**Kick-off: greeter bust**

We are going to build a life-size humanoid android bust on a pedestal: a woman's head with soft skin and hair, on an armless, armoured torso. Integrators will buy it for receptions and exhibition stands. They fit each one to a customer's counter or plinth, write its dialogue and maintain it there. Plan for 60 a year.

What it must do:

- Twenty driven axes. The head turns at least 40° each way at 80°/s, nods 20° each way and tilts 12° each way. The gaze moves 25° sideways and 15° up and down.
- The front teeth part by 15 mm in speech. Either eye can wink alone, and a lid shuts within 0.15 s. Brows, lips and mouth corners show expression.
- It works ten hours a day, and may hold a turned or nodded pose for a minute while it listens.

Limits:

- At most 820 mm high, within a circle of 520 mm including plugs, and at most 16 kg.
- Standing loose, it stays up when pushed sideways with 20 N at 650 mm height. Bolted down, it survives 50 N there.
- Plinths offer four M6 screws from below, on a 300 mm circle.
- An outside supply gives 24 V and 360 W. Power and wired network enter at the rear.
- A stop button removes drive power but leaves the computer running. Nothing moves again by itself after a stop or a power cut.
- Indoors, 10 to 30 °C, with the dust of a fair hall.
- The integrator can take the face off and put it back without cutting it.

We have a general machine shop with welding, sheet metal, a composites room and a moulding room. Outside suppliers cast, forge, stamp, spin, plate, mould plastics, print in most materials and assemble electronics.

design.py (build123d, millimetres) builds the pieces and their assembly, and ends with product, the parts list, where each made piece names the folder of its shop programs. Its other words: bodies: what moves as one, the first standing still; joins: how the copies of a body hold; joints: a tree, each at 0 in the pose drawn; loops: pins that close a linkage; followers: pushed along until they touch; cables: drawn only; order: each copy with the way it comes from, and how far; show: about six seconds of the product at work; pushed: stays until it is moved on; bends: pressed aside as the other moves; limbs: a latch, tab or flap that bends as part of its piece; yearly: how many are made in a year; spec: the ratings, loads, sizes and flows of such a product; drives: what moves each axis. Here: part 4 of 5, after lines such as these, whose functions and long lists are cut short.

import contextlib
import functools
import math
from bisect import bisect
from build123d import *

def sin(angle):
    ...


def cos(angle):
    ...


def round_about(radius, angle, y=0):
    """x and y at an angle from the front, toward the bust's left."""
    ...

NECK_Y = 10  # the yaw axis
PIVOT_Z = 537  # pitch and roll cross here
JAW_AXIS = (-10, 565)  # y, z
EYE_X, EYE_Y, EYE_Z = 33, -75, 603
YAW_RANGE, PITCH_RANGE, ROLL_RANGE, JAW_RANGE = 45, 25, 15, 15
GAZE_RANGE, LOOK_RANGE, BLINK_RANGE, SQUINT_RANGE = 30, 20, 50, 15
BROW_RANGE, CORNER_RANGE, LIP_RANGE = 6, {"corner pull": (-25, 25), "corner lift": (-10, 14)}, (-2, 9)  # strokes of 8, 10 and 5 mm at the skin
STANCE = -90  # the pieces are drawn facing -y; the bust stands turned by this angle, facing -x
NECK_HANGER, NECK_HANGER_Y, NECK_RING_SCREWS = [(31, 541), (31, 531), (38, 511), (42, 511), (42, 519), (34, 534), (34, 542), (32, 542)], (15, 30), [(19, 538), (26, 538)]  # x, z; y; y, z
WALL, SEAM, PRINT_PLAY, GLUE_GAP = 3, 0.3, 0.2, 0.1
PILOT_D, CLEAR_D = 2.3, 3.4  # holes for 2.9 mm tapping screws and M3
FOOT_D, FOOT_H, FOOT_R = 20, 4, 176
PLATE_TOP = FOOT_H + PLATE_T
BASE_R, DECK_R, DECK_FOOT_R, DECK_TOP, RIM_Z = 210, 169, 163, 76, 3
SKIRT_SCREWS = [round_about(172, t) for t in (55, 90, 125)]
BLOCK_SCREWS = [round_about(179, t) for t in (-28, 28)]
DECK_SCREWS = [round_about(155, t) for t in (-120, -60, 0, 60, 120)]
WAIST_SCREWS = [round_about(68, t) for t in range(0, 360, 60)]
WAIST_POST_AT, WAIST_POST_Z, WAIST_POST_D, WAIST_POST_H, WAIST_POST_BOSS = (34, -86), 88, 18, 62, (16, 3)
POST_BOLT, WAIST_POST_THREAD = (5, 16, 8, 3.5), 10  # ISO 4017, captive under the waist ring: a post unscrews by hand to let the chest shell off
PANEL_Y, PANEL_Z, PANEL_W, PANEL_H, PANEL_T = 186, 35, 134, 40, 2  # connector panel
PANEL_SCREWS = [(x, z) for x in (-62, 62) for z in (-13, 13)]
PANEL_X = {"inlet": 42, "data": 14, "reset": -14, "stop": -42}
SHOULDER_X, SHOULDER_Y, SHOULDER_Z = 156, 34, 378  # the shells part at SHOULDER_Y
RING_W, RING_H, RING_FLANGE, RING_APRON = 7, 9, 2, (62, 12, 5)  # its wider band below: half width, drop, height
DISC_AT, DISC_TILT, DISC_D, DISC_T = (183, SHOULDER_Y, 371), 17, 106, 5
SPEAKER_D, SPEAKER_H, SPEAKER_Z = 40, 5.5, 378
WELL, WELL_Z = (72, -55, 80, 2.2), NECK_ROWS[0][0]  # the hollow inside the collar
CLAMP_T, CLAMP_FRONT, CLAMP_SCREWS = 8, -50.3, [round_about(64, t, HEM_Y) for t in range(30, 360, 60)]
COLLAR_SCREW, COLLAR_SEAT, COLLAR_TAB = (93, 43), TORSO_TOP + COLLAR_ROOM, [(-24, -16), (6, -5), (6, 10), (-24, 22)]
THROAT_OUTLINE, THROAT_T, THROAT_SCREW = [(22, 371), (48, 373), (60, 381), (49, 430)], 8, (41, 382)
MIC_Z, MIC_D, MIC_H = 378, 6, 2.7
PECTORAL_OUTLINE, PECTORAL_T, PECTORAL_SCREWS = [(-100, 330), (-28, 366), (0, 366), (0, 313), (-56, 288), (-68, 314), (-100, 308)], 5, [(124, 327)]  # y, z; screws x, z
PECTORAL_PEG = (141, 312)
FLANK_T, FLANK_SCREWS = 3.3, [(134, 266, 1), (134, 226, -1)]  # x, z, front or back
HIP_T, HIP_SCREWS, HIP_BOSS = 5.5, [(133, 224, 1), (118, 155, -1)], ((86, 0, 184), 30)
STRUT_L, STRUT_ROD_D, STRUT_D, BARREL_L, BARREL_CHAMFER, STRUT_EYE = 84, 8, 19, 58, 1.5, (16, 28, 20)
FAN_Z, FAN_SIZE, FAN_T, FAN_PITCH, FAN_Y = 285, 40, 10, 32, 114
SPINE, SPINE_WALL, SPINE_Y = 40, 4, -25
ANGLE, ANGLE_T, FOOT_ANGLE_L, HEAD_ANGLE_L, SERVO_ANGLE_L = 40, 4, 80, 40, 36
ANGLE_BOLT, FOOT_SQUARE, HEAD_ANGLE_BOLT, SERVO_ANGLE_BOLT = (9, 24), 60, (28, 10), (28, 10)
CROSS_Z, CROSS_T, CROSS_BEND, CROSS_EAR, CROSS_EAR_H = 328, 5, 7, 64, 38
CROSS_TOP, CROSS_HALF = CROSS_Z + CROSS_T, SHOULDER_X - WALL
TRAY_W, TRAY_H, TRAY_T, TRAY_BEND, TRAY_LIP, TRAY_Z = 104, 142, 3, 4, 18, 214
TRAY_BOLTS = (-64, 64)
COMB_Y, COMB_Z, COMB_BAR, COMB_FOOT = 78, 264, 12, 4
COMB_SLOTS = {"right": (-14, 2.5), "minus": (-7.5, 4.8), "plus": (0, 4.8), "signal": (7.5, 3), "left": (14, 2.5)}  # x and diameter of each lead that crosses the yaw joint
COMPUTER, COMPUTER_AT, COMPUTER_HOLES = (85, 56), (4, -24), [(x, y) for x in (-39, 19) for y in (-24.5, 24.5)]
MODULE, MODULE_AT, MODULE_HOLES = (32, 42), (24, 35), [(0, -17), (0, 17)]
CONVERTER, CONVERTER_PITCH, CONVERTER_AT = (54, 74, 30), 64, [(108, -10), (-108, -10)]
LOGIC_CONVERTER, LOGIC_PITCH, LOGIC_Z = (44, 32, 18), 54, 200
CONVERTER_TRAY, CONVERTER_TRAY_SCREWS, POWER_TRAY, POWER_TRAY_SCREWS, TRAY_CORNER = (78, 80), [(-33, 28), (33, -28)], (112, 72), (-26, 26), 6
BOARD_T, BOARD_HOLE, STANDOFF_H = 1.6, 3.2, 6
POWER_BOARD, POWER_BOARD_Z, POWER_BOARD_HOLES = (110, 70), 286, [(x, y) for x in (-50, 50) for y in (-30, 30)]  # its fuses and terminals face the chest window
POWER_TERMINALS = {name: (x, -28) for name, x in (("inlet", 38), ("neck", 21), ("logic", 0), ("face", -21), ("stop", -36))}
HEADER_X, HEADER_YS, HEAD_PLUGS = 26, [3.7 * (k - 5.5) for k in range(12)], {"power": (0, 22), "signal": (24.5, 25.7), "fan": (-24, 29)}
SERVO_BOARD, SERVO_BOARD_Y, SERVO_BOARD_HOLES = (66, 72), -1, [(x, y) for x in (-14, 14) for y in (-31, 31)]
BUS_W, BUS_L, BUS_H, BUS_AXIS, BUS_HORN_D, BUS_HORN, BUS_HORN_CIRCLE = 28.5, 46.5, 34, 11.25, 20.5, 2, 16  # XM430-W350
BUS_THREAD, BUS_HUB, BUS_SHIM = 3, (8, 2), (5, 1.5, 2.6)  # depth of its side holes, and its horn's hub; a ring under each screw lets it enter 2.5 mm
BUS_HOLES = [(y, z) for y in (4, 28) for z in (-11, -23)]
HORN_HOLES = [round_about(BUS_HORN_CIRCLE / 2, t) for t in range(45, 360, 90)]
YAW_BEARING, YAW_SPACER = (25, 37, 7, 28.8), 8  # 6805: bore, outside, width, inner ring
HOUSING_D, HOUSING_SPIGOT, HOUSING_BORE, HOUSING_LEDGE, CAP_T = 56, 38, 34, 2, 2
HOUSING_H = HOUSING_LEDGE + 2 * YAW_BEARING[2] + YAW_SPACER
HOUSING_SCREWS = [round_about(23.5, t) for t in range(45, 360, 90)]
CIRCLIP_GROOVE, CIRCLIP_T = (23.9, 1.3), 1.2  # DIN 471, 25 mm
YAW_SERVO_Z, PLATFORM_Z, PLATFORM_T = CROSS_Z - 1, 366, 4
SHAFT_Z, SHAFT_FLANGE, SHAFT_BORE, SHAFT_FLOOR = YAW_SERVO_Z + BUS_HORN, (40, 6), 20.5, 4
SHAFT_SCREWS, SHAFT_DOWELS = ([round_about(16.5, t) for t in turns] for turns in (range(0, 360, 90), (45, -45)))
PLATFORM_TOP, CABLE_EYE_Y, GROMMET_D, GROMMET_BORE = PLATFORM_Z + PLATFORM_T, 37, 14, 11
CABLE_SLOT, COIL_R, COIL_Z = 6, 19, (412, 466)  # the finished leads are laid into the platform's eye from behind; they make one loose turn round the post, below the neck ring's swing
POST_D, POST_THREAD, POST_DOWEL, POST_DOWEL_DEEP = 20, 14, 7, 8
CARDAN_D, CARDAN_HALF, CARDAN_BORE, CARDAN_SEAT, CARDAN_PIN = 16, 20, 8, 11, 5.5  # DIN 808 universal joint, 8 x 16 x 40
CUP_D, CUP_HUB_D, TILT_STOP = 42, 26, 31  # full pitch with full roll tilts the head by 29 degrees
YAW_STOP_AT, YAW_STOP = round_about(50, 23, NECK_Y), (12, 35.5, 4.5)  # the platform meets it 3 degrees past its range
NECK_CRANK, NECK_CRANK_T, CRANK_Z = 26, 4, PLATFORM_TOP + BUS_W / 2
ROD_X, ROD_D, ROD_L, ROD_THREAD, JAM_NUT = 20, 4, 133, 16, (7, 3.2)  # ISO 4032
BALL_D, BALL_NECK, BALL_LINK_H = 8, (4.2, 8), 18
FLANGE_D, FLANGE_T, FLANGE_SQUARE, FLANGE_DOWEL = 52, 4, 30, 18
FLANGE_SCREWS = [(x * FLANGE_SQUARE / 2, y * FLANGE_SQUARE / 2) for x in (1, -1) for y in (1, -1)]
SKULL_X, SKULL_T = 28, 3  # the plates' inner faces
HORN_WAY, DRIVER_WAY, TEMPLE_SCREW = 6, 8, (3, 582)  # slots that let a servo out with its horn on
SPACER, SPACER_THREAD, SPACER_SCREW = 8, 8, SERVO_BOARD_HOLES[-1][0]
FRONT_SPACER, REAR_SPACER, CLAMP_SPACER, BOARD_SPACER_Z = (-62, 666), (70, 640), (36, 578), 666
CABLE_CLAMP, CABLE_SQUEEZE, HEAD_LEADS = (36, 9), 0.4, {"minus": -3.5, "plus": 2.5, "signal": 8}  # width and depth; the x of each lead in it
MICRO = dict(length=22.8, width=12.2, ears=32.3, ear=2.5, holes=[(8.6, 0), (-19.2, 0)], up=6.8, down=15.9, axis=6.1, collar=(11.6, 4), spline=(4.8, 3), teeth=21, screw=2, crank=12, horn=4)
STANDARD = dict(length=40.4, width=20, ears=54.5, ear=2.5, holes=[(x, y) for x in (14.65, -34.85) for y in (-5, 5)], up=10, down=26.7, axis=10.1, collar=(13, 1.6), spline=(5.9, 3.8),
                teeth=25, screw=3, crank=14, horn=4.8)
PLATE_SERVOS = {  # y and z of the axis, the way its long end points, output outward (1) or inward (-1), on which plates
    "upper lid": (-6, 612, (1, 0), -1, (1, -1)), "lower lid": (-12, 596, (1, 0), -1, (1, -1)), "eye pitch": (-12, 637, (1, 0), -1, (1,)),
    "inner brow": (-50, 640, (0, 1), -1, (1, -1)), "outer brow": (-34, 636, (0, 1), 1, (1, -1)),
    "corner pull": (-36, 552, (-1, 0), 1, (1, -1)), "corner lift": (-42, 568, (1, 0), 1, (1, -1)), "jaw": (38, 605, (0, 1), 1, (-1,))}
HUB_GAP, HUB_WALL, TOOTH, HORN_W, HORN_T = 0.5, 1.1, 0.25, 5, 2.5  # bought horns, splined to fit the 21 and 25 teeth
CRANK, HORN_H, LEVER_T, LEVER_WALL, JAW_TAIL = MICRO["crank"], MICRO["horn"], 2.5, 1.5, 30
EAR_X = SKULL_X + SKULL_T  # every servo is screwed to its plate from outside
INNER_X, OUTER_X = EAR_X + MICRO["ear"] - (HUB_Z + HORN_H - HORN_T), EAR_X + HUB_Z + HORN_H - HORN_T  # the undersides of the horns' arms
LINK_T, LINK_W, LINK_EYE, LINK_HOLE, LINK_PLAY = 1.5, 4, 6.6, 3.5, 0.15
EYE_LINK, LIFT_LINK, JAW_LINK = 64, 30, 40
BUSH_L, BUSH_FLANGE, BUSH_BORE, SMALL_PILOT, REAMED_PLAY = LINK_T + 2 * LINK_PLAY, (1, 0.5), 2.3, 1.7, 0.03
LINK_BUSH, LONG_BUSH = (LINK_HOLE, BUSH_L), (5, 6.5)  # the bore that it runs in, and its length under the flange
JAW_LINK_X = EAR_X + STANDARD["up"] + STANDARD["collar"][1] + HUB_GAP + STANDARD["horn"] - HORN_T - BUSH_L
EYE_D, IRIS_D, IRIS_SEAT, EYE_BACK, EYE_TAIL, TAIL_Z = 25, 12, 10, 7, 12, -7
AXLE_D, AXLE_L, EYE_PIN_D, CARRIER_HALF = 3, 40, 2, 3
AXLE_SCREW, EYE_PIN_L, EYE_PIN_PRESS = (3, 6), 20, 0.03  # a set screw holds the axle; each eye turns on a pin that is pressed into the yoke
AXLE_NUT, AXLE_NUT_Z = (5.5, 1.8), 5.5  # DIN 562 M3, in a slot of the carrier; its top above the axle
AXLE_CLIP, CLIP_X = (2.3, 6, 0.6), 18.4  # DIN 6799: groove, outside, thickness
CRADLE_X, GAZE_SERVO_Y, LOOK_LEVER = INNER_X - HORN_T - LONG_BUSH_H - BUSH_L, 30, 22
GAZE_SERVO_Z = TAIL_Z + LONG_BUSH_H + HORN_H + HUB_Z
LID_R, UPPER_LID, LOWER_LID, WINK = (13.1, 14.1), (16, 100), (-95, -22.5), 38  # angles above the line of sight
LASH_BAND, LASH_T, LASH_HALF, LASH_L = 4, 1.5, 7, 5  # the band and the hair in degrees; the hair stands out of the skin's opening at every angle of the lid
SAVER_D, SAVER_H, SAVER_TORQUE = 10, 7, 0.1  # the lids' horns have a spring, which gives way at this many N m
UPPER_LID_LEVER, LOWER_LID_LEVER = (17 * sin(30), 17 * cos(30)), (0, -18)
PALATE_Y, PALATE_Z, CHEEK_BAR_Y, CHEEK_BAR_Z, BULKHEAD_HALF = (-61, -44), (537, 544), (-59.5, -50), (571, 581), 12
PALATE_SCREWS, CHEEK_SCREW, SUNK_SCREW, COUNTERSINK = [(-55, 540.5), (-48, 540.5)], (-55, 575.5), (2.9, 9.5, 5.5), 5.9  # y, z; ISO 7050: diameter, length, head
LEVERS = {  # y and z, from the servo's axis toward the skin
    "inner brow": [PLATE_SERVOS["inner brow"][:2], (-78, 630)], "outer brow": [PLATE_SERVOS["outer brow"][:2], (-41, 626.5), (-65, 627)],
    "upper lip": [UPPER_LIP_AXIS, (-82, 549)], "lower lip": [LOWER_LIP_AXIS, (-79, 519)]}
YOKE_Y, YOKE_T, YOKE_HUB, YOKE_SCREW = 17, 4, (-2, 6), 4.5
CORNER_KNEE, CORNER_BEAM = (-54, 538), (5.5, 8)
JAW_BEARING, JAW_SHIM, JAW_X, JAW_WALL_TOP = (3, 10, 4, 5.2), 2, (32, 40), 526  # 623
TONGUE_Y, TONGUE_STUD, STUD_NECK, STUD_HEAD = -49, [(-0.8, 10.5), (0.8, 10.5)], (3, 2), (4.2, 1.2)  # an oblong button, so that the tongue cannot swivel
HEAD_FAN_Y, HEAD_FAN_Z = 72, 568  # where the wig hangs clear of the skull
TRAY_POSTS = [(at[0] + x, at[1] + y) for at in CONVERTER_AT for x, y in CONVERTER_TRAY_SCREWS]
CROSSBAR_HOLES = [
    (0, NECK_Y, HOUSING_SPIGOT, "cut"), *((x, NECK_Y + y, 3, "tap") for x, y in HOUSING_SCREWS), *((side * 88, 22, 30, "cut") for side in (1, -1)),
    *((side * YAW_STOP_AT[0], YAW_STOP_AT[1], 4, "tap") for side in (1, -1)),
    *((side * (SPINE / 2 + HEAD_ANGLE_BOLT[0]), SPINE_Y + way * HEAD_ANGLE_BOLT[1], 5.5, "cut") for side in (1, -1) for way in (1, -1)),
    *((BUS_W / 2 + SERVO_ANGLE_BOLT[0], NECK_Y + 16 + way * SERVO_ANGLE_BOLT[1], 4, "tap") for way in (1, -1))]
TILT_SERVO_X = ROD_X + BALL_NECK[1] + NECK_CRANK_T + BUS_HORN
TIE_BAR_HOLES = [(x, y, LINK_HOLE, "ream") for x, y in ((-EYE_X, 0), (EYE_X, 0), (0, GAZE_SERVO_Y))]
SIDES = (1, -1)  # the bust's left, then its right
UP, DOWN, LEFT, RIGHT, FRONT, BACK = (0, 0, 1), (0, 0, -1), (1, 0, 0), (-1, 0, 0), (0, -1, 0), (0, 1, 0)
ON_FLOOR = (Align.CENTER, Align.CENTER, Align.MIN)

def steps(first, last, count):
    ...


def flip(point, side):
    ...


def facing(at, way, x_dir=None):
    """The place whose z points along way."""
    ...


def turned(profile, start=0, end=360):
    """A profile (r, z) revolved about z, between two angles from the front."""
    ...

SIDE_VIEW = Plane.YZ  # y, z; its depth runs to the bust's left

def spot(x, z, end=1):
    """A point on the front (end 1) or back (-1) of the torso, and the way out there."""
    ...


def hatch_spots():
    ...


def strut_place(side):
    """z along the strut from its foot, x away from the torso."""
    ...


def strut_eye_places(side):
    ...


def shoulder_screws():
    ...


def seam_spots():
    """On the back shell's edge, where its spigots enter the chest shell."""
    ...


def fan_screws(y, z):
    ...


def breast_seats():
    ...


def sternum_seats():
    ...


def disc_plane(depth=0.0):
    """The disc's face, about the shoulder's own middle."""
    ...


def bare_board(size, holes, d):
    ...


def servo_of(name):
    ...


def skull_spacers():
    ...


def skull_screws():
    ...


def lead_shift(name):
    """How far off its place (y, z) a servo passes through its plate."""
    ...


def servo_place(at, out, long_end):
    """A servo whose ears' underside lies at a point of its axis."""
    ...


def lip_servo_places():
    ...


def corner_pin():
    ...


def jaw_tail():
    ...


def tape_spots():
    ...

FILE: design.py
def make_module():
    with BuildPart() as module:
        add(bare_board(MODULE, MODULE_HOLES, 2.8))
        with Locations((0, 0, BOARD_T)):
            Box(MODULE[0] - 2, 22, 8, align=ON_FLOOR)
    return module.part


def make_fan():
    with BuildPart() as fan:
        with BuildSketch():
            RectangleRounded(FAN_SIZE, FAN_SIZE, 3)
            Circle(FAN_SIZE / 2 - 1.5, mode=Mode.SUBTRACT)
            Circle(10)
            with PolarLocations(14, 7):
                Rectangle(10, 2)
            with GridLocations(FAN_PITCH, FAN_PITCH, 2, 2):
                Circle(CLEAR_D / 2, mode=Mode.SUBTRACT)
        extrude(amount=FAN_T)
    return fan.part


def make_speaker():
    with BuildPart() as speaker:
        add(turned([(0, 0), (11, 0), (11, 1.5), (SPEAKER_D / 2, 3), (SPEAKER_D / 2, SPEAKER_H), (17, SPEAKER_H), (7, 3.5), (0, 4.5)]))
    return speaker.part


def make_panel_unit(depth, height):
    """The M16 body of a socket or stop button, with its collar on z = 0."""
    with BuildPart() as unit:
        add(turned([(0, -depth), (7, -depth), (7, -10), (8, -10), (8, 0), (10, 0), (10, 2), (8, 2), (8, height), (6, height), (6, 1), (0, 1)]))
    return unit.part


def make_reset_head():
    with BuildPart() as head:
        add(turned([(0, 1), (5.95, 1), (5.95, 8.5), (0, 9)]))
    return head.part


def make_stop_head():
    with BuildPart() as head:
        add(turned([(0, 1), (5.95, 1), (5.95, 13), (15, 15), (15, 22), (10, 26), (0, 27)]))
    return head.part


# ================================================================ putting it together
PLACES, BODIES, LEADS, HEADERS = {}, {"frame": []}, {}, {}
JOINS, JOINTS, LOOPS, DRIVES, BENDS, CABLES = [], [], [], [], [], []
BENCH = [[]]  # the steps of the product, and of each group that is being built aside
HERE = Location()
HANDS = {1: "left", -1: "right"}
SCREW_NAMES = {"ISO4762": "Cap screw M", "ISO7380": "Button screw M", "ISO7045": "Pan screw M", "TAPPING": "Tapping screw "}
MICRO_STALL, JAW_STALL, BUS_STALL = 0.4, 1.0, 4.1  # N m; a third of it is borne for good


def stood(vector):
    """A point or direction of the drawing, in the bust as it stands."""
    x, y, z = vector
    return [round(v, 5) for v in (x * cos(STANCE) - y * sin(STANCE), x * sin(STANCE) + y * cos(STANCE), z)]


def copy_of(piece, place, on="frame"):
    PLACES.setdefault(piece, []).append(place)
    BODIES.setdefault(on, []).append(f"{piece}-{len(PLACES[piece])}")
    return BODIES[on][-1]


def step(names, way, travel=40):
    """way: where they come from, or a list of straight moves from their place outward."""
    BENCH[-1].append({"put": names, "path": [stood(move) for move in way]} if isinstance(way, list) else {"put": names, "from": stood(way), "travel": travel})
    return names


def put(piece, place, way, on="frame", travel=40, **joins):
    """One copy in a step of its own; joins such as glue="Deck-1" say what holds it."""
    name = step([copy_of(piece, place, on)], way, travel)[0]
    JOINS.extend([name, other, kind] for kind, other in joins.items())
    return name


@contextlib.contextmanager
def aside(group, way, travel=80):
    BENCH.append([])
    yield
    built = BENCH.pop()
    BENCH[-1].append({"group": group, "steps": built})
    step(["@" + group], way, travel)


def screws(standard, d, length, seats, out, on="frame"):  # those in metal threads of neck and head go in with thread locker, which has no join
    return [put(f"{SCREW_NAMES[standard]}{d}x{length}", facing(at, out), tuple(out), on, length + 3) for at in seats]


def point(place, *local):
    return (place * Pos(*local)).position


def way_of(place, *local):
    return tuple(point(place, *local) - place.position)


def hinge(name, on, moves, at, axis=LEFT, span=None, **more):
    JOINTS.append({"name": name, "type": "hinge", "on": on, "moves": moves, "at": stood(at), "axis": stood(axis), **({"range": list(span)} if span else {}), **more})


def loop(first, second, at, axis=LEFT, **more):
    LOOPS.append({"between": [first, second], "at": stood(at), "axis": stood(axis), **more})


def drive(joint, servo, stall, speed, **more):
    DRIVES.append({"joint": joint, "by": servo, "rated": round(stall / 3, 2), "peak": round(stall, 2), "speed": speed, **more})


def bolt_through(d, length, seat, out, grip, on="frame"):
    screws("ISO4762", d, length, [seat], out, on)
    back = -Vector(out)
    put(f"Lock nut M{d}", facing(Vector(seat) + back * grip, back), tuple(back), on, length - grip + 1)


def board_on_standoffs(piece, place, holes, d, on="frame"):
    out = way_of(place, 0, 0, 1)
    for hole in holes:
        put(f"Standoff M{d}", place * Pos(*hole), out, on, 10)
    put(piece, place * Pos(0, 0, STANDOFF_H), out, on)
    screws("ISO7380" if d == 3 else "ISO7045", d, 5, [point(place, *hole, STANDOFF_H + BOARD_T) for hole in holes], out, on)


def bearing(name, place, inner_on, outer_on, way, travel=40):
    return step([copy_of(f"{name} inner ring", place, inner_on), copy_of(f"{name} outer ring", place, outer_on)], way, travel)


def build_pedestal():
    plate = put("Base plate", Pos(0, 0, FOOT_H), UP)
    for t in range(45, 360, 90):
        put("Foot", Pos(*round_about(FOOT_R, t), FOOT_H), DOWN, glue=plate)
    for side in SIDES:
        put("Foot bracket", facing((side * SPINE / 2, SPINE_Y, PLATE_TOP), UP, (side, 0, 0)), UP)
        screws("ISO4762", 6, 10, [(side * FOOT_SQUARE / 2, SPINE_Y + way * FOOT_SQUARE / 2, PLATE_TOP + ANGLE_T) for way in SIDES], UP)
    put("Spine", Pos(0, SPINE_Y, PLATE_TOP), UP, travel=50)
    for way in SIDES:
        bolt_through(5, 55, (SPINE / 2 + ANGLE_T, SPINE_Y + way * ANGLE_BOLT[0], PLATE_TOP + ANGLE_BOLT[1]), LEFT, SPINE + 2 * ANGLE_T)
    put("Deck", HERE, UP, travel=340)
    screws("TAPPING", 2.9, 13, [(*p, FOOT_H) for p in DECK_SCREWS], DOWN)
    for piece, (x, y) in zip(("Neck converter", "Face converter"), CONVERTER_AT):
        with aside(piece.lower(), DOWN, 45):
            put("Converter tray", Pos(x, y, FOOT_H), UP)
            put(piece, Pos(x, y, PLATE_TOP), UP)
            screws("ISO7380", 4, 8, [(x + way * CONVERTER_PITCH / 2, y, PLATE_TOP + 3) for way in SIDES], UP)
    screws("TAPPING", 2.9, 13, [(*p, FOOT_H) for p in TRAY_POSTS], DOWN)
    for side in SIDES:
        put(f"{HANDS[side].title()} skirt", HERE, [[0, 0, 0.5], [side * 6, 0, 0], [side * 60, 0, 0]])
        screws("TAPPING", 2.9, 13, [(*flip(p, side), FOOT_H) for p in SKIRT_SCREWS], DOWN)
    put("Front block", HERE, FRONT, travel=80)
    with aside("rear block", BACK):
        put("Rear block", Rot(0, 0, 180), UP)
        panel = facing((0, PANEL_Y, PANEL_Z), BACK, RIGHT)
        with aside("connector panel", BACK):
            put("Connector panel", panel, BACK)
            for x, pieces in zip(PANEL_X.values(), (["Power inlet"], ["Data socket"], ["Reset button body", "Reset button head"], ["Stop button body", "Stop button head"])):
                step([copy_of(piece, panel * Pos(-x, 0, PANEL_T)) for piece in pieces], BACK)
                put("Panel nut", panel * Pos(-x, 0, -3), FRONT)
        screws("TAPPING", 2.9, 9.5, [point(panel, *p, PANEL_T) for p in PANEL_SCREWS], BACK)
    screws("TAPPING", 2.9, 13, [(x, way * y, FOOT_H) for x, y in BLOCK_SCREWS for way in SIDES], DOWN)
    put("Waist column", HERE, UP, travel=270)
    with aside("waist ring", UP, 270):
        put("Waist ring", HERE, UP)
        for side in SIDES:
            put("Post bolt", facing((*flip(WAIST_POST_AT, side), DECK_TOP + POST_BOLT[3] + SEAM), DOWN, LEFT), DOWN, travel=25)
    screws("TAPPING", 2.9, 13, [(*p, DECK_TOP + 6) for p in WAIST_SCREWS], UP)


def bus_servo(place, on, turns, way):
    return step([copy_of("Bus servo case", place, on), copy_of("Bus servo horn", place, turns)], way)


def bus_screws(seats, out, on="frame"):
    for at in seats:
        put("Servo shim", facing(at, out), out, on, 5)
    screws("ISO4762", 2.5, 8, [Vector(at) + Vector(out) * BUS_SHIM[1] for at in seats], out, on)


def tray_place():
    return facing((0, SPINE_Y + SPINE / 2, TRAY_Z), BACK, RIGHT)


def power_place():
    return facing((0, SPINE_Y - SPINE / 2, POWER_BOARD_Z), FRONT, LEFT)


def build_frame():
    put("Board tray", tray_place() * Pos(0, 0, TRAY_T) * Rot(0, 180, 0), BACK)  # its lips point away from the boards, and leave their sockets free
    screws("ISO7380", 4, 8, [point(tray_place(), 0, TRAY_BOLTS[0], TRAY_T)], BACK)
    put("Cable comb", HERE, BACK)
    screws("ISO7380", 4, 12, [point(tray_place(), 0, TRAY_BOLTS[1], TRAY_T + COMB_FOOT)], BACK)
    converter = facing((0, SPINE_Y - SPINE / 2, LOGIC_Z), FRONT, UP)
    put("Logic converter", converter, FRONT)
    screws("ISO7380", 4, 8, [point(converter, way * LOGIC_PITCH / 2, 0, 3) for way in SIDES], FRONT)
    board_on_standoffs("Computer", tray_place() * Pos(*COMPUTER_AT, TRAY_T), COMPUTER_HOLES, 2.5)
    for piece, side in (("Bus adapter", -1), ("Amplifier", 1)):
        board_on_standoffs(piece, tray_place() * Pos(*flip(MODULE_AT, side), TRAY_T), MODULE_HOLES, 2.5)
    for side in SIDES:
        put("Head bracket", facing((side * SPINE / 2, SPINE_Y, CROSS_Z), DOWN, (side, 0, 0)), (side, 0, 0))
    for way in SIDES:
        bolt_through(5, 55, (SPINE / 2 + ANGLE_T, SPINE_Y + way * ANGLE_BOLT[0], CROSS_Z - ANGLE_BOLT[1]), LEFT, SPINE + 2 * ANGLE_T)
    on_axis = lambda z: Pos(0, NECK_Y, z)
    with aside("yaw unit", UP):
        put("Crossbar", Pos(0, 0, CROSS_Z), UP)
        housing = put("Yaw housing", on_axis(CROSS_TOP), UP)
        with aside("yaw spindle", UP, 40):
            shaft, seat = put("Yaw shaft", on_axis(SHAFT_Z), UP, "neck"), CROSS_TOP + HOUSING_LEDGE
            put("Bearing cap", on_axis(CROSS_TOP + HOUSING_H), DOWN)
            rings = [bearing("Yaw bearing", on_axis(seat + YAW_BEARING[2] + YAW_SPACER), "neck", "frame", DOWN)]
            put("Bearing spacer", on_axis(seat + YAW_BEARING[2]), DOWN, "neck")
            put("Outer spacer", on_axis(seat + YAW_BEARING[2]), DOWN)
            rings.append(bearing("Yaw bearing", on_axis(seat), "neck", "frame", DOWN))
            put("Circlip", on_axis(seat - CIRCLIP_T), DOWN, "neck", snap=shaft)
            for x, y in SHAFT_DOWELS:
                put("Dowel 3x10", Pos(x, NECK_Y + y, PLATFORM_Z - SHAFT_FLANGE[1]), UP, "neck", press=shaft)
        JOINS.extend([inner, shaft, "press"] for inner, _ in rings)
        screws("ISO7380", 3, 30, [(x, NECK_Y + y, CROSS_TOP + HOUSING_H + CAP_T) for x, y in HOUSING_SCREWS], UP)  # low heads: the neck's ball links swing over them
        # The servo is centred in the shaft and screwed to it first; its bracket is then tightened where it has come to lie.
        servo = bus_servo(on_axis(YAW_SERVO_Z), "frame", "neck", DOWN)
        screws("ISO4762", 2, 6, [(x, NECK_Y + y, SHAFT_Z + SHAFT_FLOOR) for x, y in HORN_HOLES], UP, "neck")
        put("Servo bracket", facing((BUS_W / 2, NECK_Y + 16, CROSS_Z), DOWN, LEFT), DOWN)
        bus_screws([(BUS_W / 2 + ANGLE_T, NECK_Y + y, YAW_SERVO_Z + z) for y, z in BUS_HOLES], LEFT)
        screws("ISO7380", 4, 10, [(x, y, CROSS_Z - ANGLE_T) for x, y, d, _ in CROSSBAR_HOLES if d == 4 and y > NECK_Y], DOWN)
    for x, y, d, _ in CROSSBAR_HOLES:
        if d == 5.5:
            bolt_through(5, 16, (x, y, CROSS_TOP), UP, CROSS_T + ANGLE_T)
    put("Power tray", power_place(), FRONT)
    screws("ISO7380", 4, 8, [point(power_place(), 0, y, TRAY_T) for y in POWER_TRAY_SCREWS], FRONT)
    board_on_standoffs("Power board", power_place() * Pos(0, 0, TRAY_T), POWER_BOARD_HOLES, 3)
    hinge("neck yaw", "frame", "neck", (0, NECK_Y, CROSS_TOP + HOUSING_H / 2), UP, (-YAW_RANGE, YAW_RANGE))
    drive("neck yaw", servo, BUS_STALL, 90)


def build_neck():
    pivot, servos = (0, NECK_Y, PIVOT_Z), {}
    hinge("neck pitch", "neck", "neck cross", pivot, LEFT, (-PITCH_RANGE, PITCH_RANGE))
    hinge("neck roll", "neck cross", "head", pivot, BACK, (-ROLL_RANGE, ROLL_RANGE))
    with aside("neck", UP):
        platform = put("Yaw platform", Pos(0, NECK_Y, PLATFORM_Z), UP, "neck")
        put("Grommet", Pos(0, NECK_Y + CABLE_EYE_Y, PLATFORM_Z), UP, "neck", snap=platform)
        with aside("post", UP):
            post = put("Neck post", Pos(0, NECK_Y, PLATFORM_TOP), UP, "neck")
            put("Dowel 3x10", Pos(0, NECK_Y - POST_DOWEL, PLATFORM_Z + 0.5), DOWN, "neck", press=post)
        screws("ISO4762", 6, 16, [(0, NECK_Y, PLATFORM_Z)], DOWN, "neck")
        for side, hand in HANDS.items():
            inward, arm, rod = (-side, 0, 0), f"{hand} neck crank", f"{hand} neck rod"
            low, high = ((side * ROD_X, NECK_Y + NECK_CRANK, z) for z in (CRANK_Z, PIVOT_Z))
            with aside(f"{hand} neck drive", (side, 0, 0)):
                servos[side] = bus_servo(facing((side * TILT_SERVO_X, NECK_Y, CRANK_Z), inward, (0, 0, side)), "neck", arm, UP)
                place = facing((side * (TILT_SERVO_X - BUS_HORN), NECK_Y, CRANK_Z), inward, BACK)
                put("Neck crank", place, inward, arm)
                screws("ISO4762", 2, 6, [point(place, *p, NECK_CRANK_T) for p in HORN_HOLES], inward, arm)
                with aside(rod, inward):
                    put("Neck rod", Pos(*low[:2], (CRANK_Z + PIVOT_Z - ROD_L) / 2), UP, rod)
                    for at, way, holder in ((low, DOWN, arm), (high, UP, "head")):
                        put("Jam nut", facing(at, way, BACK) * Pos(0, 0, -BALL_LINK_H - JAM_NUT[1]), way, rod)
                        step([copy_of("Ball link", facing(at, way, LEFT), rod), copy_of("Link ball", facing(at, (side, 0, 0)), holder)], way)
                screws("ISO4762", 3, 16, [(side * (ROD_X - BALL_NECK[0]), *low[1:])], inward, arm)
            bus_screws([(side * (TILT_SERVO_X - z), NECK_Y + y, PLATFORM_Z) for y, z in BUS_HOLES], DOWN, "neck")
            hinge(arm, "neck", arm, (side * TILT_SERVO_X, NECK_Y, CRANK_Z))
            JOINTS.append({"name": rod, "type": "ball", "on": arm, "moves": rod, "at": stood(low), "axis": UP})
            loop(rod, "head", high, type="ball")
    screws("ISO4762", 3, 10, [(x, NECK_Y + y, PLATFORM_TOP) for x, y in SHAFT_SCREWS], UP, "neck")
    put("Tilt stop", Pos(*pivot), UP, "neck")
    yoke = step([copy_of("Lower cardan yoke", Pos(*pivot), "neck"), copy_of("Cardan cross", Pos(*pivot), "neck cross"), copy_of("Upper cardan yoke", facing(pivot, DOWN, BACK), "head")], UP)[0]
    put("Long spring pin", facing((0, NECK_Y - CUP_HUB_D / 2, PIVOT_Z - CARDAN_HALF + CARDAN_PIN), BACK), BACK, "neck", press=yoke)
    for at in (flip(YAW_STOP_AT, side) for side in SIDES):
        put("Yaw stop", Pos(*at, CROSS_TOP), UP)
        screws("ISO4762", 4, 40, [(*at, CROSS_TOP + YAW_STOP[1])], UP)
    # Both servos together nod the head and against each other tilt it; each axis names one and counts its torque alone
    drive("neck pitch", servos[1], BUS_STALL, 90, **{"with": "neck roll"})
    drive("neck roll", servos[-1], BUS_STALL * ROD_X / NECK_CRANK, 60, **{"with": "neck pitch"})


def plate_screws(spots, thickness, length=9.5):
    for at, out in spots:
        screws("TAPPING", 2.9, length, [at + out * (thickness + 1)], out)


def fit_fan(y, z, on="frame"):
    put("Fan", facing((0, y, z), FRONT, LEFT), FRONT, on)
    screws("TAPPING", 2.9, 16, fan_screws(y - FAN_T, z), FRONT, on)


def build_armour():
    with aside("chest", FRONT, 200):
        put("Chest shell", HERE, FRONT)
        at, out = spot(0, MIC_Z)
        with aside("throat", tuple(out)):
            plate = put("Throat plate", HERE, FRONT)
            put("Microphone", facing(at + out * 2, out), tuple(-out), glue=plate)
        plate_screws([spot(*flip(THROAT_SCREW, side)) for side in SIDES], THROAT_T + 3, 19)
    put("Back shell", HERE, BACK, travel=150)
    screws("TAPPING", 2.9, 13, [(x, y + WALL, z) for x, y, z in seam_spots()], BACK)
    for side in SIDES:
        put("Waist post", Pos(*flip(WAIST_POST_AT, side), WAIST_POST_Z), [[0, 0, 9], [0, -60, 0]])
    with aside("breast", FRONT):
        put("Breast plate", HERE, FRONT)
        put("Sternum plate", HERE, FRONT)
        screws("TAPPING", 2.9, 9.5, sternum_seats(), BACK)
    screws("TAPPING", 2.9, 19, breast_seats(), FRONT)
    for side, hand in HANDS.items():
        out, shoulder = (side, 0, 0), Pos(0, SHOULDER_Y) * Rot(0, 0, 90 - 90 * side)
        for piece, spots, thickness, way in (("flank plate", FLANK_SCREWS, FLANK_T, out), ("hip guard", HIP_SCREWS, HIP_T, [[side * 2.5, 0, -0.3], [side * 40, -28, -25]]),
                                            ("pectoral plate", PECTORAL_SCREWS, PECTORAL_T, tuple(spot(*flip(PECTORAL_PEG, side))[1]))):
            put(f"{hand.title()} {piece}", HERE, way)
            plate_screws([spot(*flip(p, side)) for p in spots], thickness, 9.5 if thickness < 4 else 13)
        strut = strut_place(side)
        with aside(f"{hand} strut", way_of(strut, 1, 0, 0)):
            put("Strut rod", strut, UP)
            put("Strut barrel", strut * Pos(0, 0, STRUT_L - BARREL_L), way_of(strut, 0, 0, 1), travel=80)
            for place in strut_eye_places(side):
                put("Strut eye", place, way_of(place, 0, 0, 1))
        screws("TAPPING", 2.9, 19, [point(place, STRUT_EYE[0] / 2 - 4, 0, STRUT_EYE[2] - 6) for place in strut_eye_places(side)], way_of(strut, 1, 0, 0))
        put("Shoulder ring", shoulder, out)
        with aside(f"{hand} shoulder cap", out):
            cap = put("Shoulder cap", shoulder, out)
            put("Speaker", facing((side * (SHOULDER_X + RING_FLANGE - 0.5), SHOULDER_Y, SPEAKER_Z), out), (-side, 0, 0), glue=cap)
        seats = [(side * (SHOULDER_X + RING_FLANGE + WALL), y, z) for y, z in shoulder_screws()]
        screws("ISO4762", 4, 14, seats[:2], out)
        screws("TAPPING", 2.9, 13, seats[2:], out)
        disc = shoulder * disc_plane(DISC_T - 1).location
        put("Shoulder disc", disc, way_of(disc, 0, 0, 1))
        screws("TAPPING", 2.9, 9.5, [point(disc, 0, 0, DISC_T - 2.5)], way_of(disc, 0, 0, 1))
    with aside("hatch", BACK):
        put("Hatch", HERE, BACK)
        fit_fan(FAN_Y, FAN_Z)
    plate_screws(hatch_spots(), FLANK_T)
    with aside("neck skin", UP, 160):
        sleeve = put("Neck sleeve", HERE, UP)
        for piece in ("Lower neck rib", "Upper neck rib"):
            put(piece, HERE, UP, travel=70, snap=sleeve)
        skin = put("Neck skin", HERE, UP, travel=100, overmould=sleeve)
        BENDS.append([skin, put("Neck ring", HERE, UP, "head", 70)])
    put("Hem clamp", Pos(0, 0, WELL_Z), UP, travel=160)
    screws("TAPPING", 2.9, 16, [(*p, WELL_Z + CLAMP_T) for p in CLAMP_SCREWS], UP)
    put("Collar", HERE, UP, travel=200)
    under_hair = screws("TAPPING", 2.9, 9.5, [(*flip(COLLAR_SCREW, side), COLLAR_SEAT + WALL) for side in SIDES], UP)
    BENDS.extend(["Wig-1", name] for name in under_hair)

def elbow(pin, axis, link_length, radius, turn):
    """Where a crank's pin stands (y, z), if a link joins it to another pin."""
    span = math.dist(pin, axis)
    angle = math.atan2(pin[1] - axis[1], pin[0] - axis[0]) + turn * math.acos((radius**2 + span**2 - link_length**2) / (2 * radius * span))
    return axis[0] + radius * math.cos(angle), axis[1] + radius * math.sin(angle)


def lid_place(side, which):
    return Pos(side * EYE_X, EYE_Y, EYE_Z) * Rot(WINK if (side, which) == (-1, "upper lid") else 0, 0, 0)


def link_ends(name, side):
    """The driven pin and the crank's pin of a link, each as y and z."""
    axis = PLATE_SERVOS[name][:2]
    if name == "corner pull":
        return corner_pin(), corner_pin()
    pin, *rest = {"upper lid": (tuple(point(lid_place(side, name), 0, *UPPER_LID_LEVER))[1:], EYE_LINK, CRANK, -1), "lower lid": ((EYE_Y, EYE_Z + LOWER_LID_LEVER[1]), EYE_LINK, CRANK, 1),
                  "eye pitch": ((EYE_Y, EYE_Z + LOOK_LEVER), EYE_LINK, CRANK, -1), "corner lift": (CORNER_KNEE, LIFT_LINK, CRANK, -1), "jaw": (jaw_tail(), JAW_LINK, STANDARD["crank"], -1)}[name]
    return pin, elbow(pin, axis, *rest)


def horn_tip(name, side):
    """The y and z of the tapped hole in a horn."""
    if name not in LEVERS:
        return link_ends(name, side)[1]
    axis, toward = (Vector(p) for p in LEVERS[name][:2])
    return tuple(axis + (toward - axis).normalized() * CRANK)[:2]


def face_servo(place, arm, on, turns, way, servo=MICRO):
    """A servo's two parts, and the place of its horn, which points along arm."""
    kind, rotor = "Micro servo" if servo is MICRO else "Jaw servo", facing(place.position, way_of(place, 0, 0, 1), arm)
    pair = step([copy_of(f"{kind} case", place, on), copy_of(f"{kind} output", rotor, turns)], way, 30)
    LEADS[turns] = [on, point(place, servo["axis"] - servo["length"], 0, 4 - servo["down"])]
    return pair, rotor * Pos(0, 0, servo["up"] + servo["collar"][1] + HUB_GAP)


def ear_screws(place, fastener, from_top, on, servo=MICRO):
    """from_top: they come from the output's side."""
    screws(*fastener, [point(place, *p, servo["ear"] * from_top) for p in servo["holes"]], way_of(place, 0, 0, 1 if from_top else -1), on)


def spline_screw(horn, on, servo=MICRO):
    screws(*(("ISO7045", 2, 5) if servo is MICRO else ("ISO7380", 3, 6)), [point(horn, 0, 0, servo["horn"])], way_of(horn, 0, 0, 1), on)


def bare_horn(horn, on, way=None, piece="Micro servo horn"):
    """Every horn goes on while its servo holds the pulse of the pose as drawn; the controller trims the rest of a tooth."""
    put(piece, horn, way or way_of(horn, 0, 0, 1), on, HORN_H)
    spline_screw(horn, on)


@contextlib.contextmanager
def on_spline(horn, on, servo=MICRO):
    """A horn with what is screwed to it first."""
    out = way_of(horn, 0, 0, 1)
    with aside(f"{on} horn", out, servo["horn"]):
        put("Micro servo horn" if servo is MICRO else "Jaw servo horn", horn, out, on)
        yield
    spline_screw(horn, on, servo)


def fit_lever(piece, horn, on):
    out = way_of(horn, 0, 0, 1)
    with on_spline(horn, on):
        BENDS.append(["Face skin-1", put(piece, HERE, out, on, 4)])  # its stud is buttoned into the skin, which stretches with it
        screws("ISO7045", 2, 5, [point(horn, CRANK, 0, HORN_H + LEVER_T)], out, on)


def link_pin(at, out, on, fastener=("TAPPING", 2.2, 6.5), size=LINK_BUSH):
    put("Link bush" if size is LINK_BUSH else "Long bush", facing(at, out), out, on, size[1] + 1)
    screws(*fastener, [Vector(at) + Vector(out) * (size[1] + BUSH_FLANGE[1])], out, on)


def axis_name(name, side):
    return f"{HANDS[side]} {name}" if len(PLATE_SERVOS[name][4]) == 2 else name


@contextlib.contextmanager
def plate_servo(name, side, speed, stall=MICRO_STALL, **limit):
    """Screws a servo to its skull plate from outside; one that faces inward goes through the plate with its horn on."""
    (y, z, long_end, out, _), servo, axis, tip = PLATE_SERVOS[name], servo_of(name), axis_name(name, side), horn_tip(name, side)
    place = servo_place((side * (EAR_X + servo["ear"] * (out < 0)), y, z), (side * out, 0, 0), (0, *long_end))
    way = [[0, *lead_shift(name)], [side * 30, 0, 0]] if any(lead_shift(name)) else (side, 0, 0)
    fitting = place, (0, tip[0] - y, tip[1] - z), "head", f"{axis} crank", way, servo
    ears = place, ("ISO7045", 2, 6) if servo is MICRO else ("ISO7380", 3, 6), out > 0, "head", servo
    if out > 0:
        pair, horn = face_servo(*fitting)
        ear_screws(*ears)
        yield horn
    else:
        with aside(f"{axis} drive", (side, 0, 0), 25):
            pair, horn = face_servo(*fitting)
            yield horn
        ear_screws(*ears)
    drive(axis, pair, stall, speed, **limit)


def fit_brow(name, side):
    axis = axis_name(name, side)
    with plate_servo(name, side, 60) as horn:
        fit_lever(f"{axis.capitalize()} lever", horn, f"{axis} crank")
    hinge(axis, "head", f"{axis} crank", horn.position, RIGHT, (-BROW_RANGE, BROW_RANGE))


def lay_link(piece, name, side, x, way):
    """A link between its two pins, outboard of x."""
    pin, tip = link_ends(name, side)
    put(piece, facing((side * (x + LINK_PLAY), *tip), (side, 0, 0), (0, pin[0] - tip[0], pin[1] - tip[1])), way, f"{axis_name(name, side)} link", 90)


def crank_joints(name, side, horn, x):
    axis = axis_name(name, side)
    arm, rod = f"{axis} crank", f"{axis} link"
    hinge(axis if name in CORNER_RANGE else arm, "head", arm, horn.position, RIGHT if name == "corner lift" else LEFT, CORNER_RANGE.get(name))
    hinge(rod, arm, rod, (side * (x + BUSH_L / 2), *horn_tip(name, side)))


def fit_mouth_drive(name, side, x, *rating):
    """A servo that faces outward; its link is pinned under the horn before that goes onto the spline."""
    axis, inward, tip = axis_name(name, side), (-side, 0, 0), (side * (x + BUSH_L), *horn_tip(name, side))
    with plate_servo(name, side, *rating) as horn, on_spline(horn, f"{axis} crank", servo_of(name)):
        if name == "corner pull":
            BENDS.append(["Face skin-1", put(f"{HANDS[side].title()} corner arm", HERE, inward, f"{axis} link")])
            link_pin(tip, inward, f"{axis} crank", ("ISO7045", 2, 10), LONG_BUSH)
        else:
            lay_link("Jaw link" if name == "jaw" else "Lift link", name, side, x, inward)
            link_pin(tip, inward, f"{axis} crank", ("ISO7045", 2, 5))
    crank_joints(name, side, horn, x)


def fit_eye_drive(name, side, speed, moves):
    """A servo that faces inward; its link is pinned to the horn in place, through a skull plate."""
    arm, tip, x = f"{axis_name(name, side)} crank", horn_tip(name, side), CRADLE_X if name == "eye pitch" else INNER_X
    lever = {"upper lid": UPPER_LID_LEVER, "lower lid": LOWER_LID_LEVER}.get(name)
    limit = {"peak": round(SAVER_TORQUE * math.hypot(*lever) / CRANK, 2)} if lever else {}  # 11 N at a lid's edge
    with plate_servo(name, side, speed, **limit) as horn:
        bare_horn(horn, arm, piece="Servo saver" if lever else "Micro servo horn")
    lay_link("Eye link", name, side, x, FRONT)
    if name == "eye pitch":
        put("Long bush", facing((x + BUSH_L, *tip), LEFT), UP, arm)
        link_pin((x + BUSH_L, *tip), RIGHT, arm, ("ISO7045", 2, 12))
    else:
        link_pin((side * x, *tip), (side, 0, 0), arm, ("ISO7045", 2, 5))
    crank_joints(name, side, horn, x)
    close_link(name, side, x, moves)


def close_link(name, side, x, on):
    """Pins a link's free end, from outside, to what it moves."""
    pin = link_ends(name, side)[0]
    link_pin((side * x, *pin), (side, 0, 0), on, ("TAPPING", 2.2, 13 if name == "jaw" else 6.5))
    loop(f"{axis_name(name, side)} link", on, (side * (x + BUSH_L / 2), *pin))


def build_lip(name, place, on, way):
    pair, horn = face_servo(place, Vector(CARRIER_HALF, *horn_tip(name, 1)) - place.position, on, name, way)
    ear_screws(place, ("TAPPING", 2.2, 6.5), True, on)
    fit_lever(f"{name.capitalize()} lever", horn, name)
    hinge(name, on, name, horn.position, RIGHT if on == "head" else LEFT, LIP_RANGE)
    drive(name, pair, MICRO_STALL, 130)


def build_eyes():
    middle, tail_z = Pos(0, EYE_Y, EYE_Z), EYE_Z + TAIL_Z
    carrier = put("Eye carrier", HERE, UP, "head")
    build_lip("upper lip", lip_servo_places()[0], "head", FRONT)
    put("Dental arch", facing((0, 0, PALATE_Z[1] - 1), DOWN, RIGHT), DOWN, "head", glue=carrier)
    put("Square nut", middle * Pos(0, 0, AXLE_NUT_Z), LEFT, "head", 10)
    put("Eye cradle", middle, UP, "eye cradle")
    axle = put("Eye axle", facing(middle.position, LEFT), LEFT, "head", 60)
    put("Set screw", middle * Pos(0, 0, AXLE_D / 2 + AXLE_SCREW[1]), UP, "head", 10)
    for side, hand in HANDS.items():
        lower, upper, shut = f"{hand} lower lid", f"{hand} upper lid", WINK * (side > 0)
        put(lower.capitalize(), lid_place(side, "lower lid"), (side, 0, 0), lower)
        with aside(upper, (side, 0, 0), 40):
            place = lid_place(side, "upper lid")
            shell, out = put(upper.capitalize(), place, UP, upper), way_of(place, 0, -cos(UPPER_LID[0] + LASH_BAND), sin(UPPER_LID[0] + LASH_BAND))
            put("Lid skin", place, out, upper, overmould=shell)
            put("Lashes", place, out, upper, glue=shell)
        put("Axle clip", facing((side * CLIP_X, EYE_Y, EYE_Z), (side, 0, 0), FRONT), BACK, "head", 8, snap=axle)
        hinge(upper, "head", upper, (side * (INNER_X + 3), EYE_Y, EYE_Z), LEFT, (shut - BLINK_RANGE, shut))
        # The lids meet when the eye is shut: the controller raises the lower one only as far as the upper is open, and the savers take up its error.
        hinge(lower, "head", lower, (side * (INNER_X - 3), EYE_Y, EYE_Z), RIGHT, (-3, SQUINT_RANGE - 3), **({} if shut else {"after": {upper: -WINK}}))
    with aside("eyes", BACK, 60):
        yoke = put("Eye yoke", middle, UP, "eye cradle")
        for side, hand in HANDS.items():
            centre = middle * Pos(side * EYE_X, 0)
            ball = put("Eyeball", centre, FRONT, f"{hand} eye")
            put("Eye pin", centre * Pos(0, 0, 1 - EYE_PIN_L / 2), UP, "eye cradle", press=yoke)
            put("Iris", centre, FRONT, f"{hand} eye", glue=ball)
    screws("TAPPING", 2.2, 16, [point(middle, side * YOKE_SCREW, YOKE_Y, GAZE_SERVO_Z - MICRO["ear"]) for side in SIDES], UP, "eye cradle")
    place = servo_place((0, EYE_Y + GAZE_SERVO_Y, EYE_Z + GAZE_SERVO_Z), DOWN, BACK)
    pair, horn = face_servo(place, BACK, "eye cradle", "eye yaw crank", UP)
    ear_screws(place, ("TAPPING", 2.2, 6.5), False, "eye cradle")
    bare_horn(horn, "eye yaw crank", [[0, 0, -HORN_H], [0, 40, 0]])
    put("Tie bar", Pos(0, EYE_Y + EYE_TAIL, tail_z - LINK_PLAY - LINK_T), BACK, "tie bar", 60)
    pins = {on: (x, EYE_Y + EYE_TAIL + y, tail_z) for on, (x, y, *_) in zip(("right eye", "left eye", "eye yaw crank"), TIE_BAR_HOLES)}
    for hand in HANDS.values():
        link_pin(pins[f"{hand} eye"], DOWN, f"{hand} eye")
    put("Long bush", Pos(*pins["eye yaw crank"]), BACK, "eye yaw crank")
    link_pin(pins["eye yaw crank"], DOWN, "eye yaw crank", ("ISO7045", 2, 12))
    hinge("eye pitch", "head", "eye cradle", middle.position, LEFT, (-LOOK_RANGE, LOOK_RANGE))
    hinge("eye yaw", "eye cradle", "left eye", (EYE_X, EYE_Y, EYE_Z), UP, (-GAZE_RANGE, GAZE_RANGE))
    hinge("right eye", "eye cradle", "right eye", (-EYE_X, EYE_Y, EYE_Z), UP)
    hinge("eye yaw crank", "eye cradle", "eye yaw crank", horn.position, UP)
    hinge("tie bar", "left eye", "tie bar", pins.pop("left eye"), UP)
    for on, at in pins.items():
        loop("tie bar", on, at, UP)
    drive("eye yaw", pair, MICRO_STALL, 300)


def build_jaw():
    with aside("jaw", DOWN):
        jaw = put("Jaw", HERE, UP, "jaw")
        build_lip("lower lip", lip_servo_places()[1], "jaw", UP)
        put("Dental arch", Pos(0, 0, JAW_WALL_TOP), UP, "jaw", glue=jaw)
        put("Tongue", Pos(0, TONGUE_Y, JAW_WALL_TOP), UP, "jaw", snap=jaw)
    for side in SIDES:
        put("Shim", facing((side * EAR_X, *JAW_AXIS), (side, 0, 0)), (side, 0, 0), "head")
        rings = bearing("Jaw bearing", facing((side * (EAR_X + JAW_SHIM), *JAW_AXIS), (side, 0, 0)), "head", "jaw", (side, 0, 0), 10)
        JOINS.append([rings[1], jaw, "glue"])
        screws("ISO7045", 3, 16, [(side * (EAR_X + JAW_SHIM + JAW_BEARING[2]), *JAW_AXIS)], (side, 0, 0), "head")
    hinge("jaw", "head", "jaw", (0, *JAW_AXIS), LEFT, (0, JAW_RANGE))


def build_head():
    base_z = PIVOT_Z + CARDAN_HALF + FLANGE_T
    with aside("skull", UP, 120):
        build_eyes()
        for side, hand in HANDS.items():
            out, outside = (side, 0, 0), side * EAR_X
            put(f"{hand.title()} skull plate", SIDE_VIEW.offset(side * (SKULL_X + SKULL_T / 2) - SKULL_T / 2).location, out, "head")
            screws("TAPPING", 2.9, 9.5, [(outside, *p) for p in PALATE_SCREWS], out, "head")
            put("Cheek screw", facing((outside - side * (COUNTERSINK - SUNK_SCREW[2]) / 2, *CHEEK_SCREW), out), out, "head", 12)
            if side > 0:
                base = put("Skull base", Pos(0, 0, base_z), RIGHT, "head", 70)
                for at, way in zip(skull_spacers(), (BACK, BACK, BACK, UP, UP)):
                    put("Skull spacer", facing((0, *at), way, LEFT), RIGHT, "head", 70)
            screws("ISO7380", 3, 8, [(outside, *p) for p in skull_screws()], out, "head")
        for way in SIDES:
            put("Dowel 3x10", Pos(0, NECK_Y + way * FLANGE_DOWEL, base_z - 3), DOWN, "head", press=base)
        put("Head flange", facing((0, NECK_Y, base_z), DOWN, LEFT), DOWN, "head")
        screws("ISO4762", 3, 10, [(x, NECK_Y + y, base_z - FLANGE_T) for x, y in FLANGE_SCREWS], DOWN, "head")
        build_jaw()
        # The horn drives the jaw's longer tail: 0.71 N m rated at the jaw, of which the skin asks 0.55 with the mouth wide open.
        fit_mouth_drive("jaw", -1, JAW_LINK_X, 150, JAW_STALL * JAW_TAIL / STANDARD["crank"])
        close_link("jaw", -1, JAW_LINK_X, "jaw")
        fit_eye_drive("eye pitch", 1, 300, "eye cradle")
        for side, hand in HANDS.items():
            for name, speed in (("upper lid", 500), ("lower lid", 300)):
                fit_eye_drive(name, side, speed, f"{hand} {name}")
            for name in ("inner brow", "outer brow"):
                fit_brow(name, side)
            for name in CORNER_RANGE:
                fit_mouth_drive(name, side, OUTER_X - BUSH_L, 290)
            close_link("corner lift", side, OUTER_X - BUSH_L, f"{hand} corner pull link")
    put("Spring pin", facing((0, NECK_Y - CARDAN_D / 2, PIVOT_Z + CARDAN_HALF - CARDAN_PIN), BACK), BACK, "head", 80, press="Upper cardan yoke-1")
    for side in SIDES:
        ball = (NECK_Y + NECK_CRANK, PIVOT_Z)
        screws("ISO4762", 3, 20, [(side * (SKULL_X + SKULL_T), *ball)], (side, 0, 0), "head")
        put("Lock nut M3", facing((side * (ROD_X - BALL_NECK[0]), *ball), (-side, 0, 0)), [[-side * 6, 0, 0], [0, 6, 0], [0, 0, 14], [0, 84, 0]], "head")
        screws("ISO7380", 3, 6, [(side * (EAR_X + WALL), *p) for p in NECK_RING_SCREWS], (side, 0, 0), "head")
    clamp = Pos(0, CLAMP_SPACER[0] + SPACER / 2, CLAMP_SPACER[1])
    put("Cable clamp", clamp, BACK, "head")
    screws("ISO4762", 3, 16, [point(clamp, side * SPACER_SCREW, CABLE_CLAMP[1], 0) for side in SIDES], BACK, "head")
    board_on_standoffs("Servo board", Pos(0, SERVO_BOARD_Y, BOARD_SPACER_Z + SPACER / 2), SERVO_BOARD_HOLES, 3, "head")


def build_skin():
    shell = put("Face shell", HERE, FRONT, "head", 130)
    for side in SIDES:
        screws("ISO7380", 3, 6, [(side * (EAR_X + WALL), *TEMPLE_SCREW)], (side, 0, 0), "head")
    screws("ISO4762", 3, 10, [(side * SPACER_SCREW, FRONT_SPACER[0] - SPACER / 2 - 4, FRONT_SPACER[1]) for side in SIDES], FRONT, "head")
    with aside("skull cap", BACK, 130):
        cap = put("Skull cap", HERE, BACK, "head")
        fit_fan(HEAD_FAN_Y, HEAD_FAN_Z, "head")
    screws("ISO4762", 3, 10, [(side * SPACER_SCREW, REAR_SPACER[0] + SPACER / 2 + 4, REAR_SPACER[1]) for side in SIDES], BACK, "head")
    skin = put("Face skin", HERE, FRONT, "head", 130, snap=shell)
    tapes = [put("Wig tape", facing(at, out), tuple(out), "head", glue=cap) for at, out in tape_spots()]
    wig = put("Wig", HERE, UP, "head", 330)
    JOINS.extend([wig, tape, "glue"] for tape in tapes)
    BENDS.extend([wig, name] for name in ("Collar-1", "Chest shell-1", "Back shell-1"))
    # In Shore 00-30 (shear modulus 0.04 MPa) on foam it asks 1.0 N m at full yaw, of 1.37 rated, and 1.4 at full pitch, of the two servos' 2.7.
    BENDS.extend([soft, name] for soft in ("Neck skin-1", "Neck sleeve-1") for name in (skin, cap))
    BENDS.append(["Neck sleeve-1", "Neck ring-1"])
    BENDS.append([skin, "Jaw-1"])  # the skin under the chin goes down with it, and its loose lap slides down the neck
    BENDS.extend(["chin", name] for name in ("Lower lip lever-1", "Left corner arm-1", "Right corner arm-1"))  # buttoned into it, they stretch it


@functools.cache
def build():
    for stage in (build_pedestal, build_frame, build_neck, build_armour, build_head, build_skin, wire_supply, wire_body, wire_head):
        stage()


def copies(piece, shape):
    build()
    return [Rot(0, 0, STANCE) * place * shape for place in PLACES[piece]]


# ================================================================ harness
def cable(d, colour, *route):
    """A lead through corners, each bent to over three diameters; a body's name says what carries the corners after it."""
    corners, on = [], "frame"
    for item in route:
        if isinstance(item, str):
            on = item
        else:
            corners.append((on, Vector(item)))
    ways = [(b[1] - a[1]).normalized() for a, b in zip(corners, corners[1:])]
    through = [(*corners[0], ways[0])]
    for (on, at), before, after in zip(corners[1:], ways, ways[1:]):
        lead = 3.15 * d * math.tan(math.radians(before.get_angle(after)) / 2)
        if lead > 0.05:
            through += [(on, at - before * lead, before), (on, at + after * lead, after)]
    through.append((*corners[-1], ways[-1]))
    CABLES.append({"d": d, "finish": f"{colour} plastic", "through": [[on, stood(at), stood(way)] for on, at, way in through]})


def servo_lead(turns, side, header, *route):
    """A flat three-core lead from a face servo, past the edge of the servo board, onto its header."""
    (on, start), HEADERS[side, header] = LEADS[turns], turns
    y, board, edge = SERVO_BOARD_Y + HEADER_YS[header], BOARD_SPACER_Z + SPACER / 2 + STANDOFF_H, side * (SERVO_BOARD[0] / 2 + 4)
    x, _, z = route[-1] if route else start
    rise = [(x, y, board - 10), (x, y, board - 2), (edge, y, board - 2)] if abs(x) < SKULL_X else [(x, y, z)]
    cable(1.1, "orange", on, start, *route, "head", *rise, (edge, y, board + 18), (side * HEADER_X, y, board + 18), (side * HEADER_X, y, board + BOARD_T))


def wire_head():
    for side, hand in HANDS.items():
        inner, outer = (LEADS[f"{hand} {name} brow crank"][1].X for name in ("outer", "inner"))
        servo_lead(f"{hand} inner brow crank", side, 0, (outer, -50, 663))
        servo_lead(f"{hand} outer brow crank", side, 1, (inner, -34, 657), (inner, -22, 658))
        servo_lead(f"{hand} corner pull crank", side, 5, (inner, -57, 552), (inner, -57, 560), (inner, -27, 560), (side * 13, -21, 562), (side * 16, -21, 579), (inner, 12, 579), (inner, 12, 654))
        servo_lead(f"{hand} corner lift crank", side, 6, (inner, -21.5, 568), (inner, -20, 575), (inner, 18, 575), (inner, 18, 654))
        servo_lead(f"{hand} upper lid crank", side, 10)
        servo_lead(f"{hand} lower lid crank", side, 11)
    servo_lead("eye pitch crank", 1, 9)
    gaze, upper, lower, jaw = (LEADS[name][1] for name in ("eye yaw crank", "upper lip", "lower lip", "jaw crank"))
    servo_lead("eye yaw crank", 1, 4, gaze + (0, 9, 0), "head", (0, -8, 596), (0, 12, 596), (0, 12, 652))
    servo_lead("upper lip", -1, 3, upper + (0, 0, 3.8), (-17, -68, 577), (-17, -68, 584.5), (-13, 15, 584.5), (-13, 15, 650))
    servo_lead("lower lip", -1, 4, lower + (0, 12, 0), (-6, -34, 538), "head", (-6, -21, 556), (-6, -21, 574), (-6, 16, 574), (-6, 16, 652))
    servo_lead("jaw crank", -1, 8, jaw + (0, 0, 6), (jaw.X, 20, 650))
    (x, y), board = HEAD_PLUGS["fan"], BOARD_SPACER_Z + SPACER / 2 + STANDOFF_H + BOARD_T
    for colour, apart in (("red", -1), ("black", 1)):
        fan, plug = (apart - FAN_PITCH / 2, HEAD_FAN_Y - FAN_T / 2), (x + apart, SERVO_BOARD_Y + y)
        cable(1.6, colour, "head", (*fan, HEAD_FAN_Z + FAN_SIZE / 2), (*fan, 600), (plug[0], 56, 640), (plug[0], 56, board + 16), (*plug, board + 16), (*plug, board))


def wire_supply():
    terminal = {name: point(power_place(), *p, TRAY_T + STANDOFF_H + BOARD_T + 3) for name, p in POWER_TERMINALS.items()}
    for name, d, colour, depth in (("inlet", 7, "red", 14), ("stop", 3, "yellow", 28)):
        x, y, _ = terminal[name]
        cable(d, colour, (PANEL_X[name], PANEL_Y - depth, PANEL_Z), (PANEL_X[name], 130, PANEL_Z), (x, -14, PANEL_Z), (x, -14, 160), (x, y, 220), terminal[name])
    reset, stop = PANEL_X["reset"], PANEL_X["stop"] + 4
    cable(3, "yellow", (reset, PANEL_Y - 28, PANEL_Z), (reset, 140, PANEL_Z), (stop, 140, PANEL_Z), (stop, PANEL_Y - 28, PANEL_Z))  # two of the stop lead's three cores go on to the reset button
    for name, side in (("neck", 1), ("face", -1)):  # each in a loop, so that the converter can drop out on its tray
        cable(5, "red", terminal[name], terminal[name] - (0, 0, 26), (side * 27, -28, 170), (side * 27, -28, 58), (side * 62, -20, 58), (side * 62, 92, 56), (side * 122, 74, 22), (side * 122, 27, 22))
    cable(3, "red", terminal["logic"], (0, terminal["logic"].Y, LOGIC_Z + LOGIC_CONVERTER[0] / 2))
    earth = terminal["logic"] + (3, 0, 0)
    cable(2, "green", earth, earth - (0, 0, 14), (3, SPINE_Y - SPINE / 2 - 4.5, LOGIC_Z + LOGIC_PITCH / 2 + 3))  # 0 V to a screw of the frame


def neck_coil(name, start):
    """A lead's way up through the grommet, once round the post beside the other two, which gives it its slack, and through the clamp in the head."""
    lane = list(HEAD_LEADS).index(name) - 1
    turn = [(*round_about(COIL_R, t - 16 * lane, NECK_Y), z + 3 * lane) for t, z in zip(steps(180, 540, 9), steps(*COIL_Z, 9))]
    held = HEAD_LEADS[name], CLAMP_SPACER[0] + (SPACER + COMB_SLOTS[name][1] - CABLE_SQUEEZE) / 2
    return ["neck", start, (*start[:2], PLATFORM_TOP + 13 + 3 * lane), *turn, "head", (*held, PIVOT_Z + 13), (*held, CLAMP_SPACER[1] + 9)]
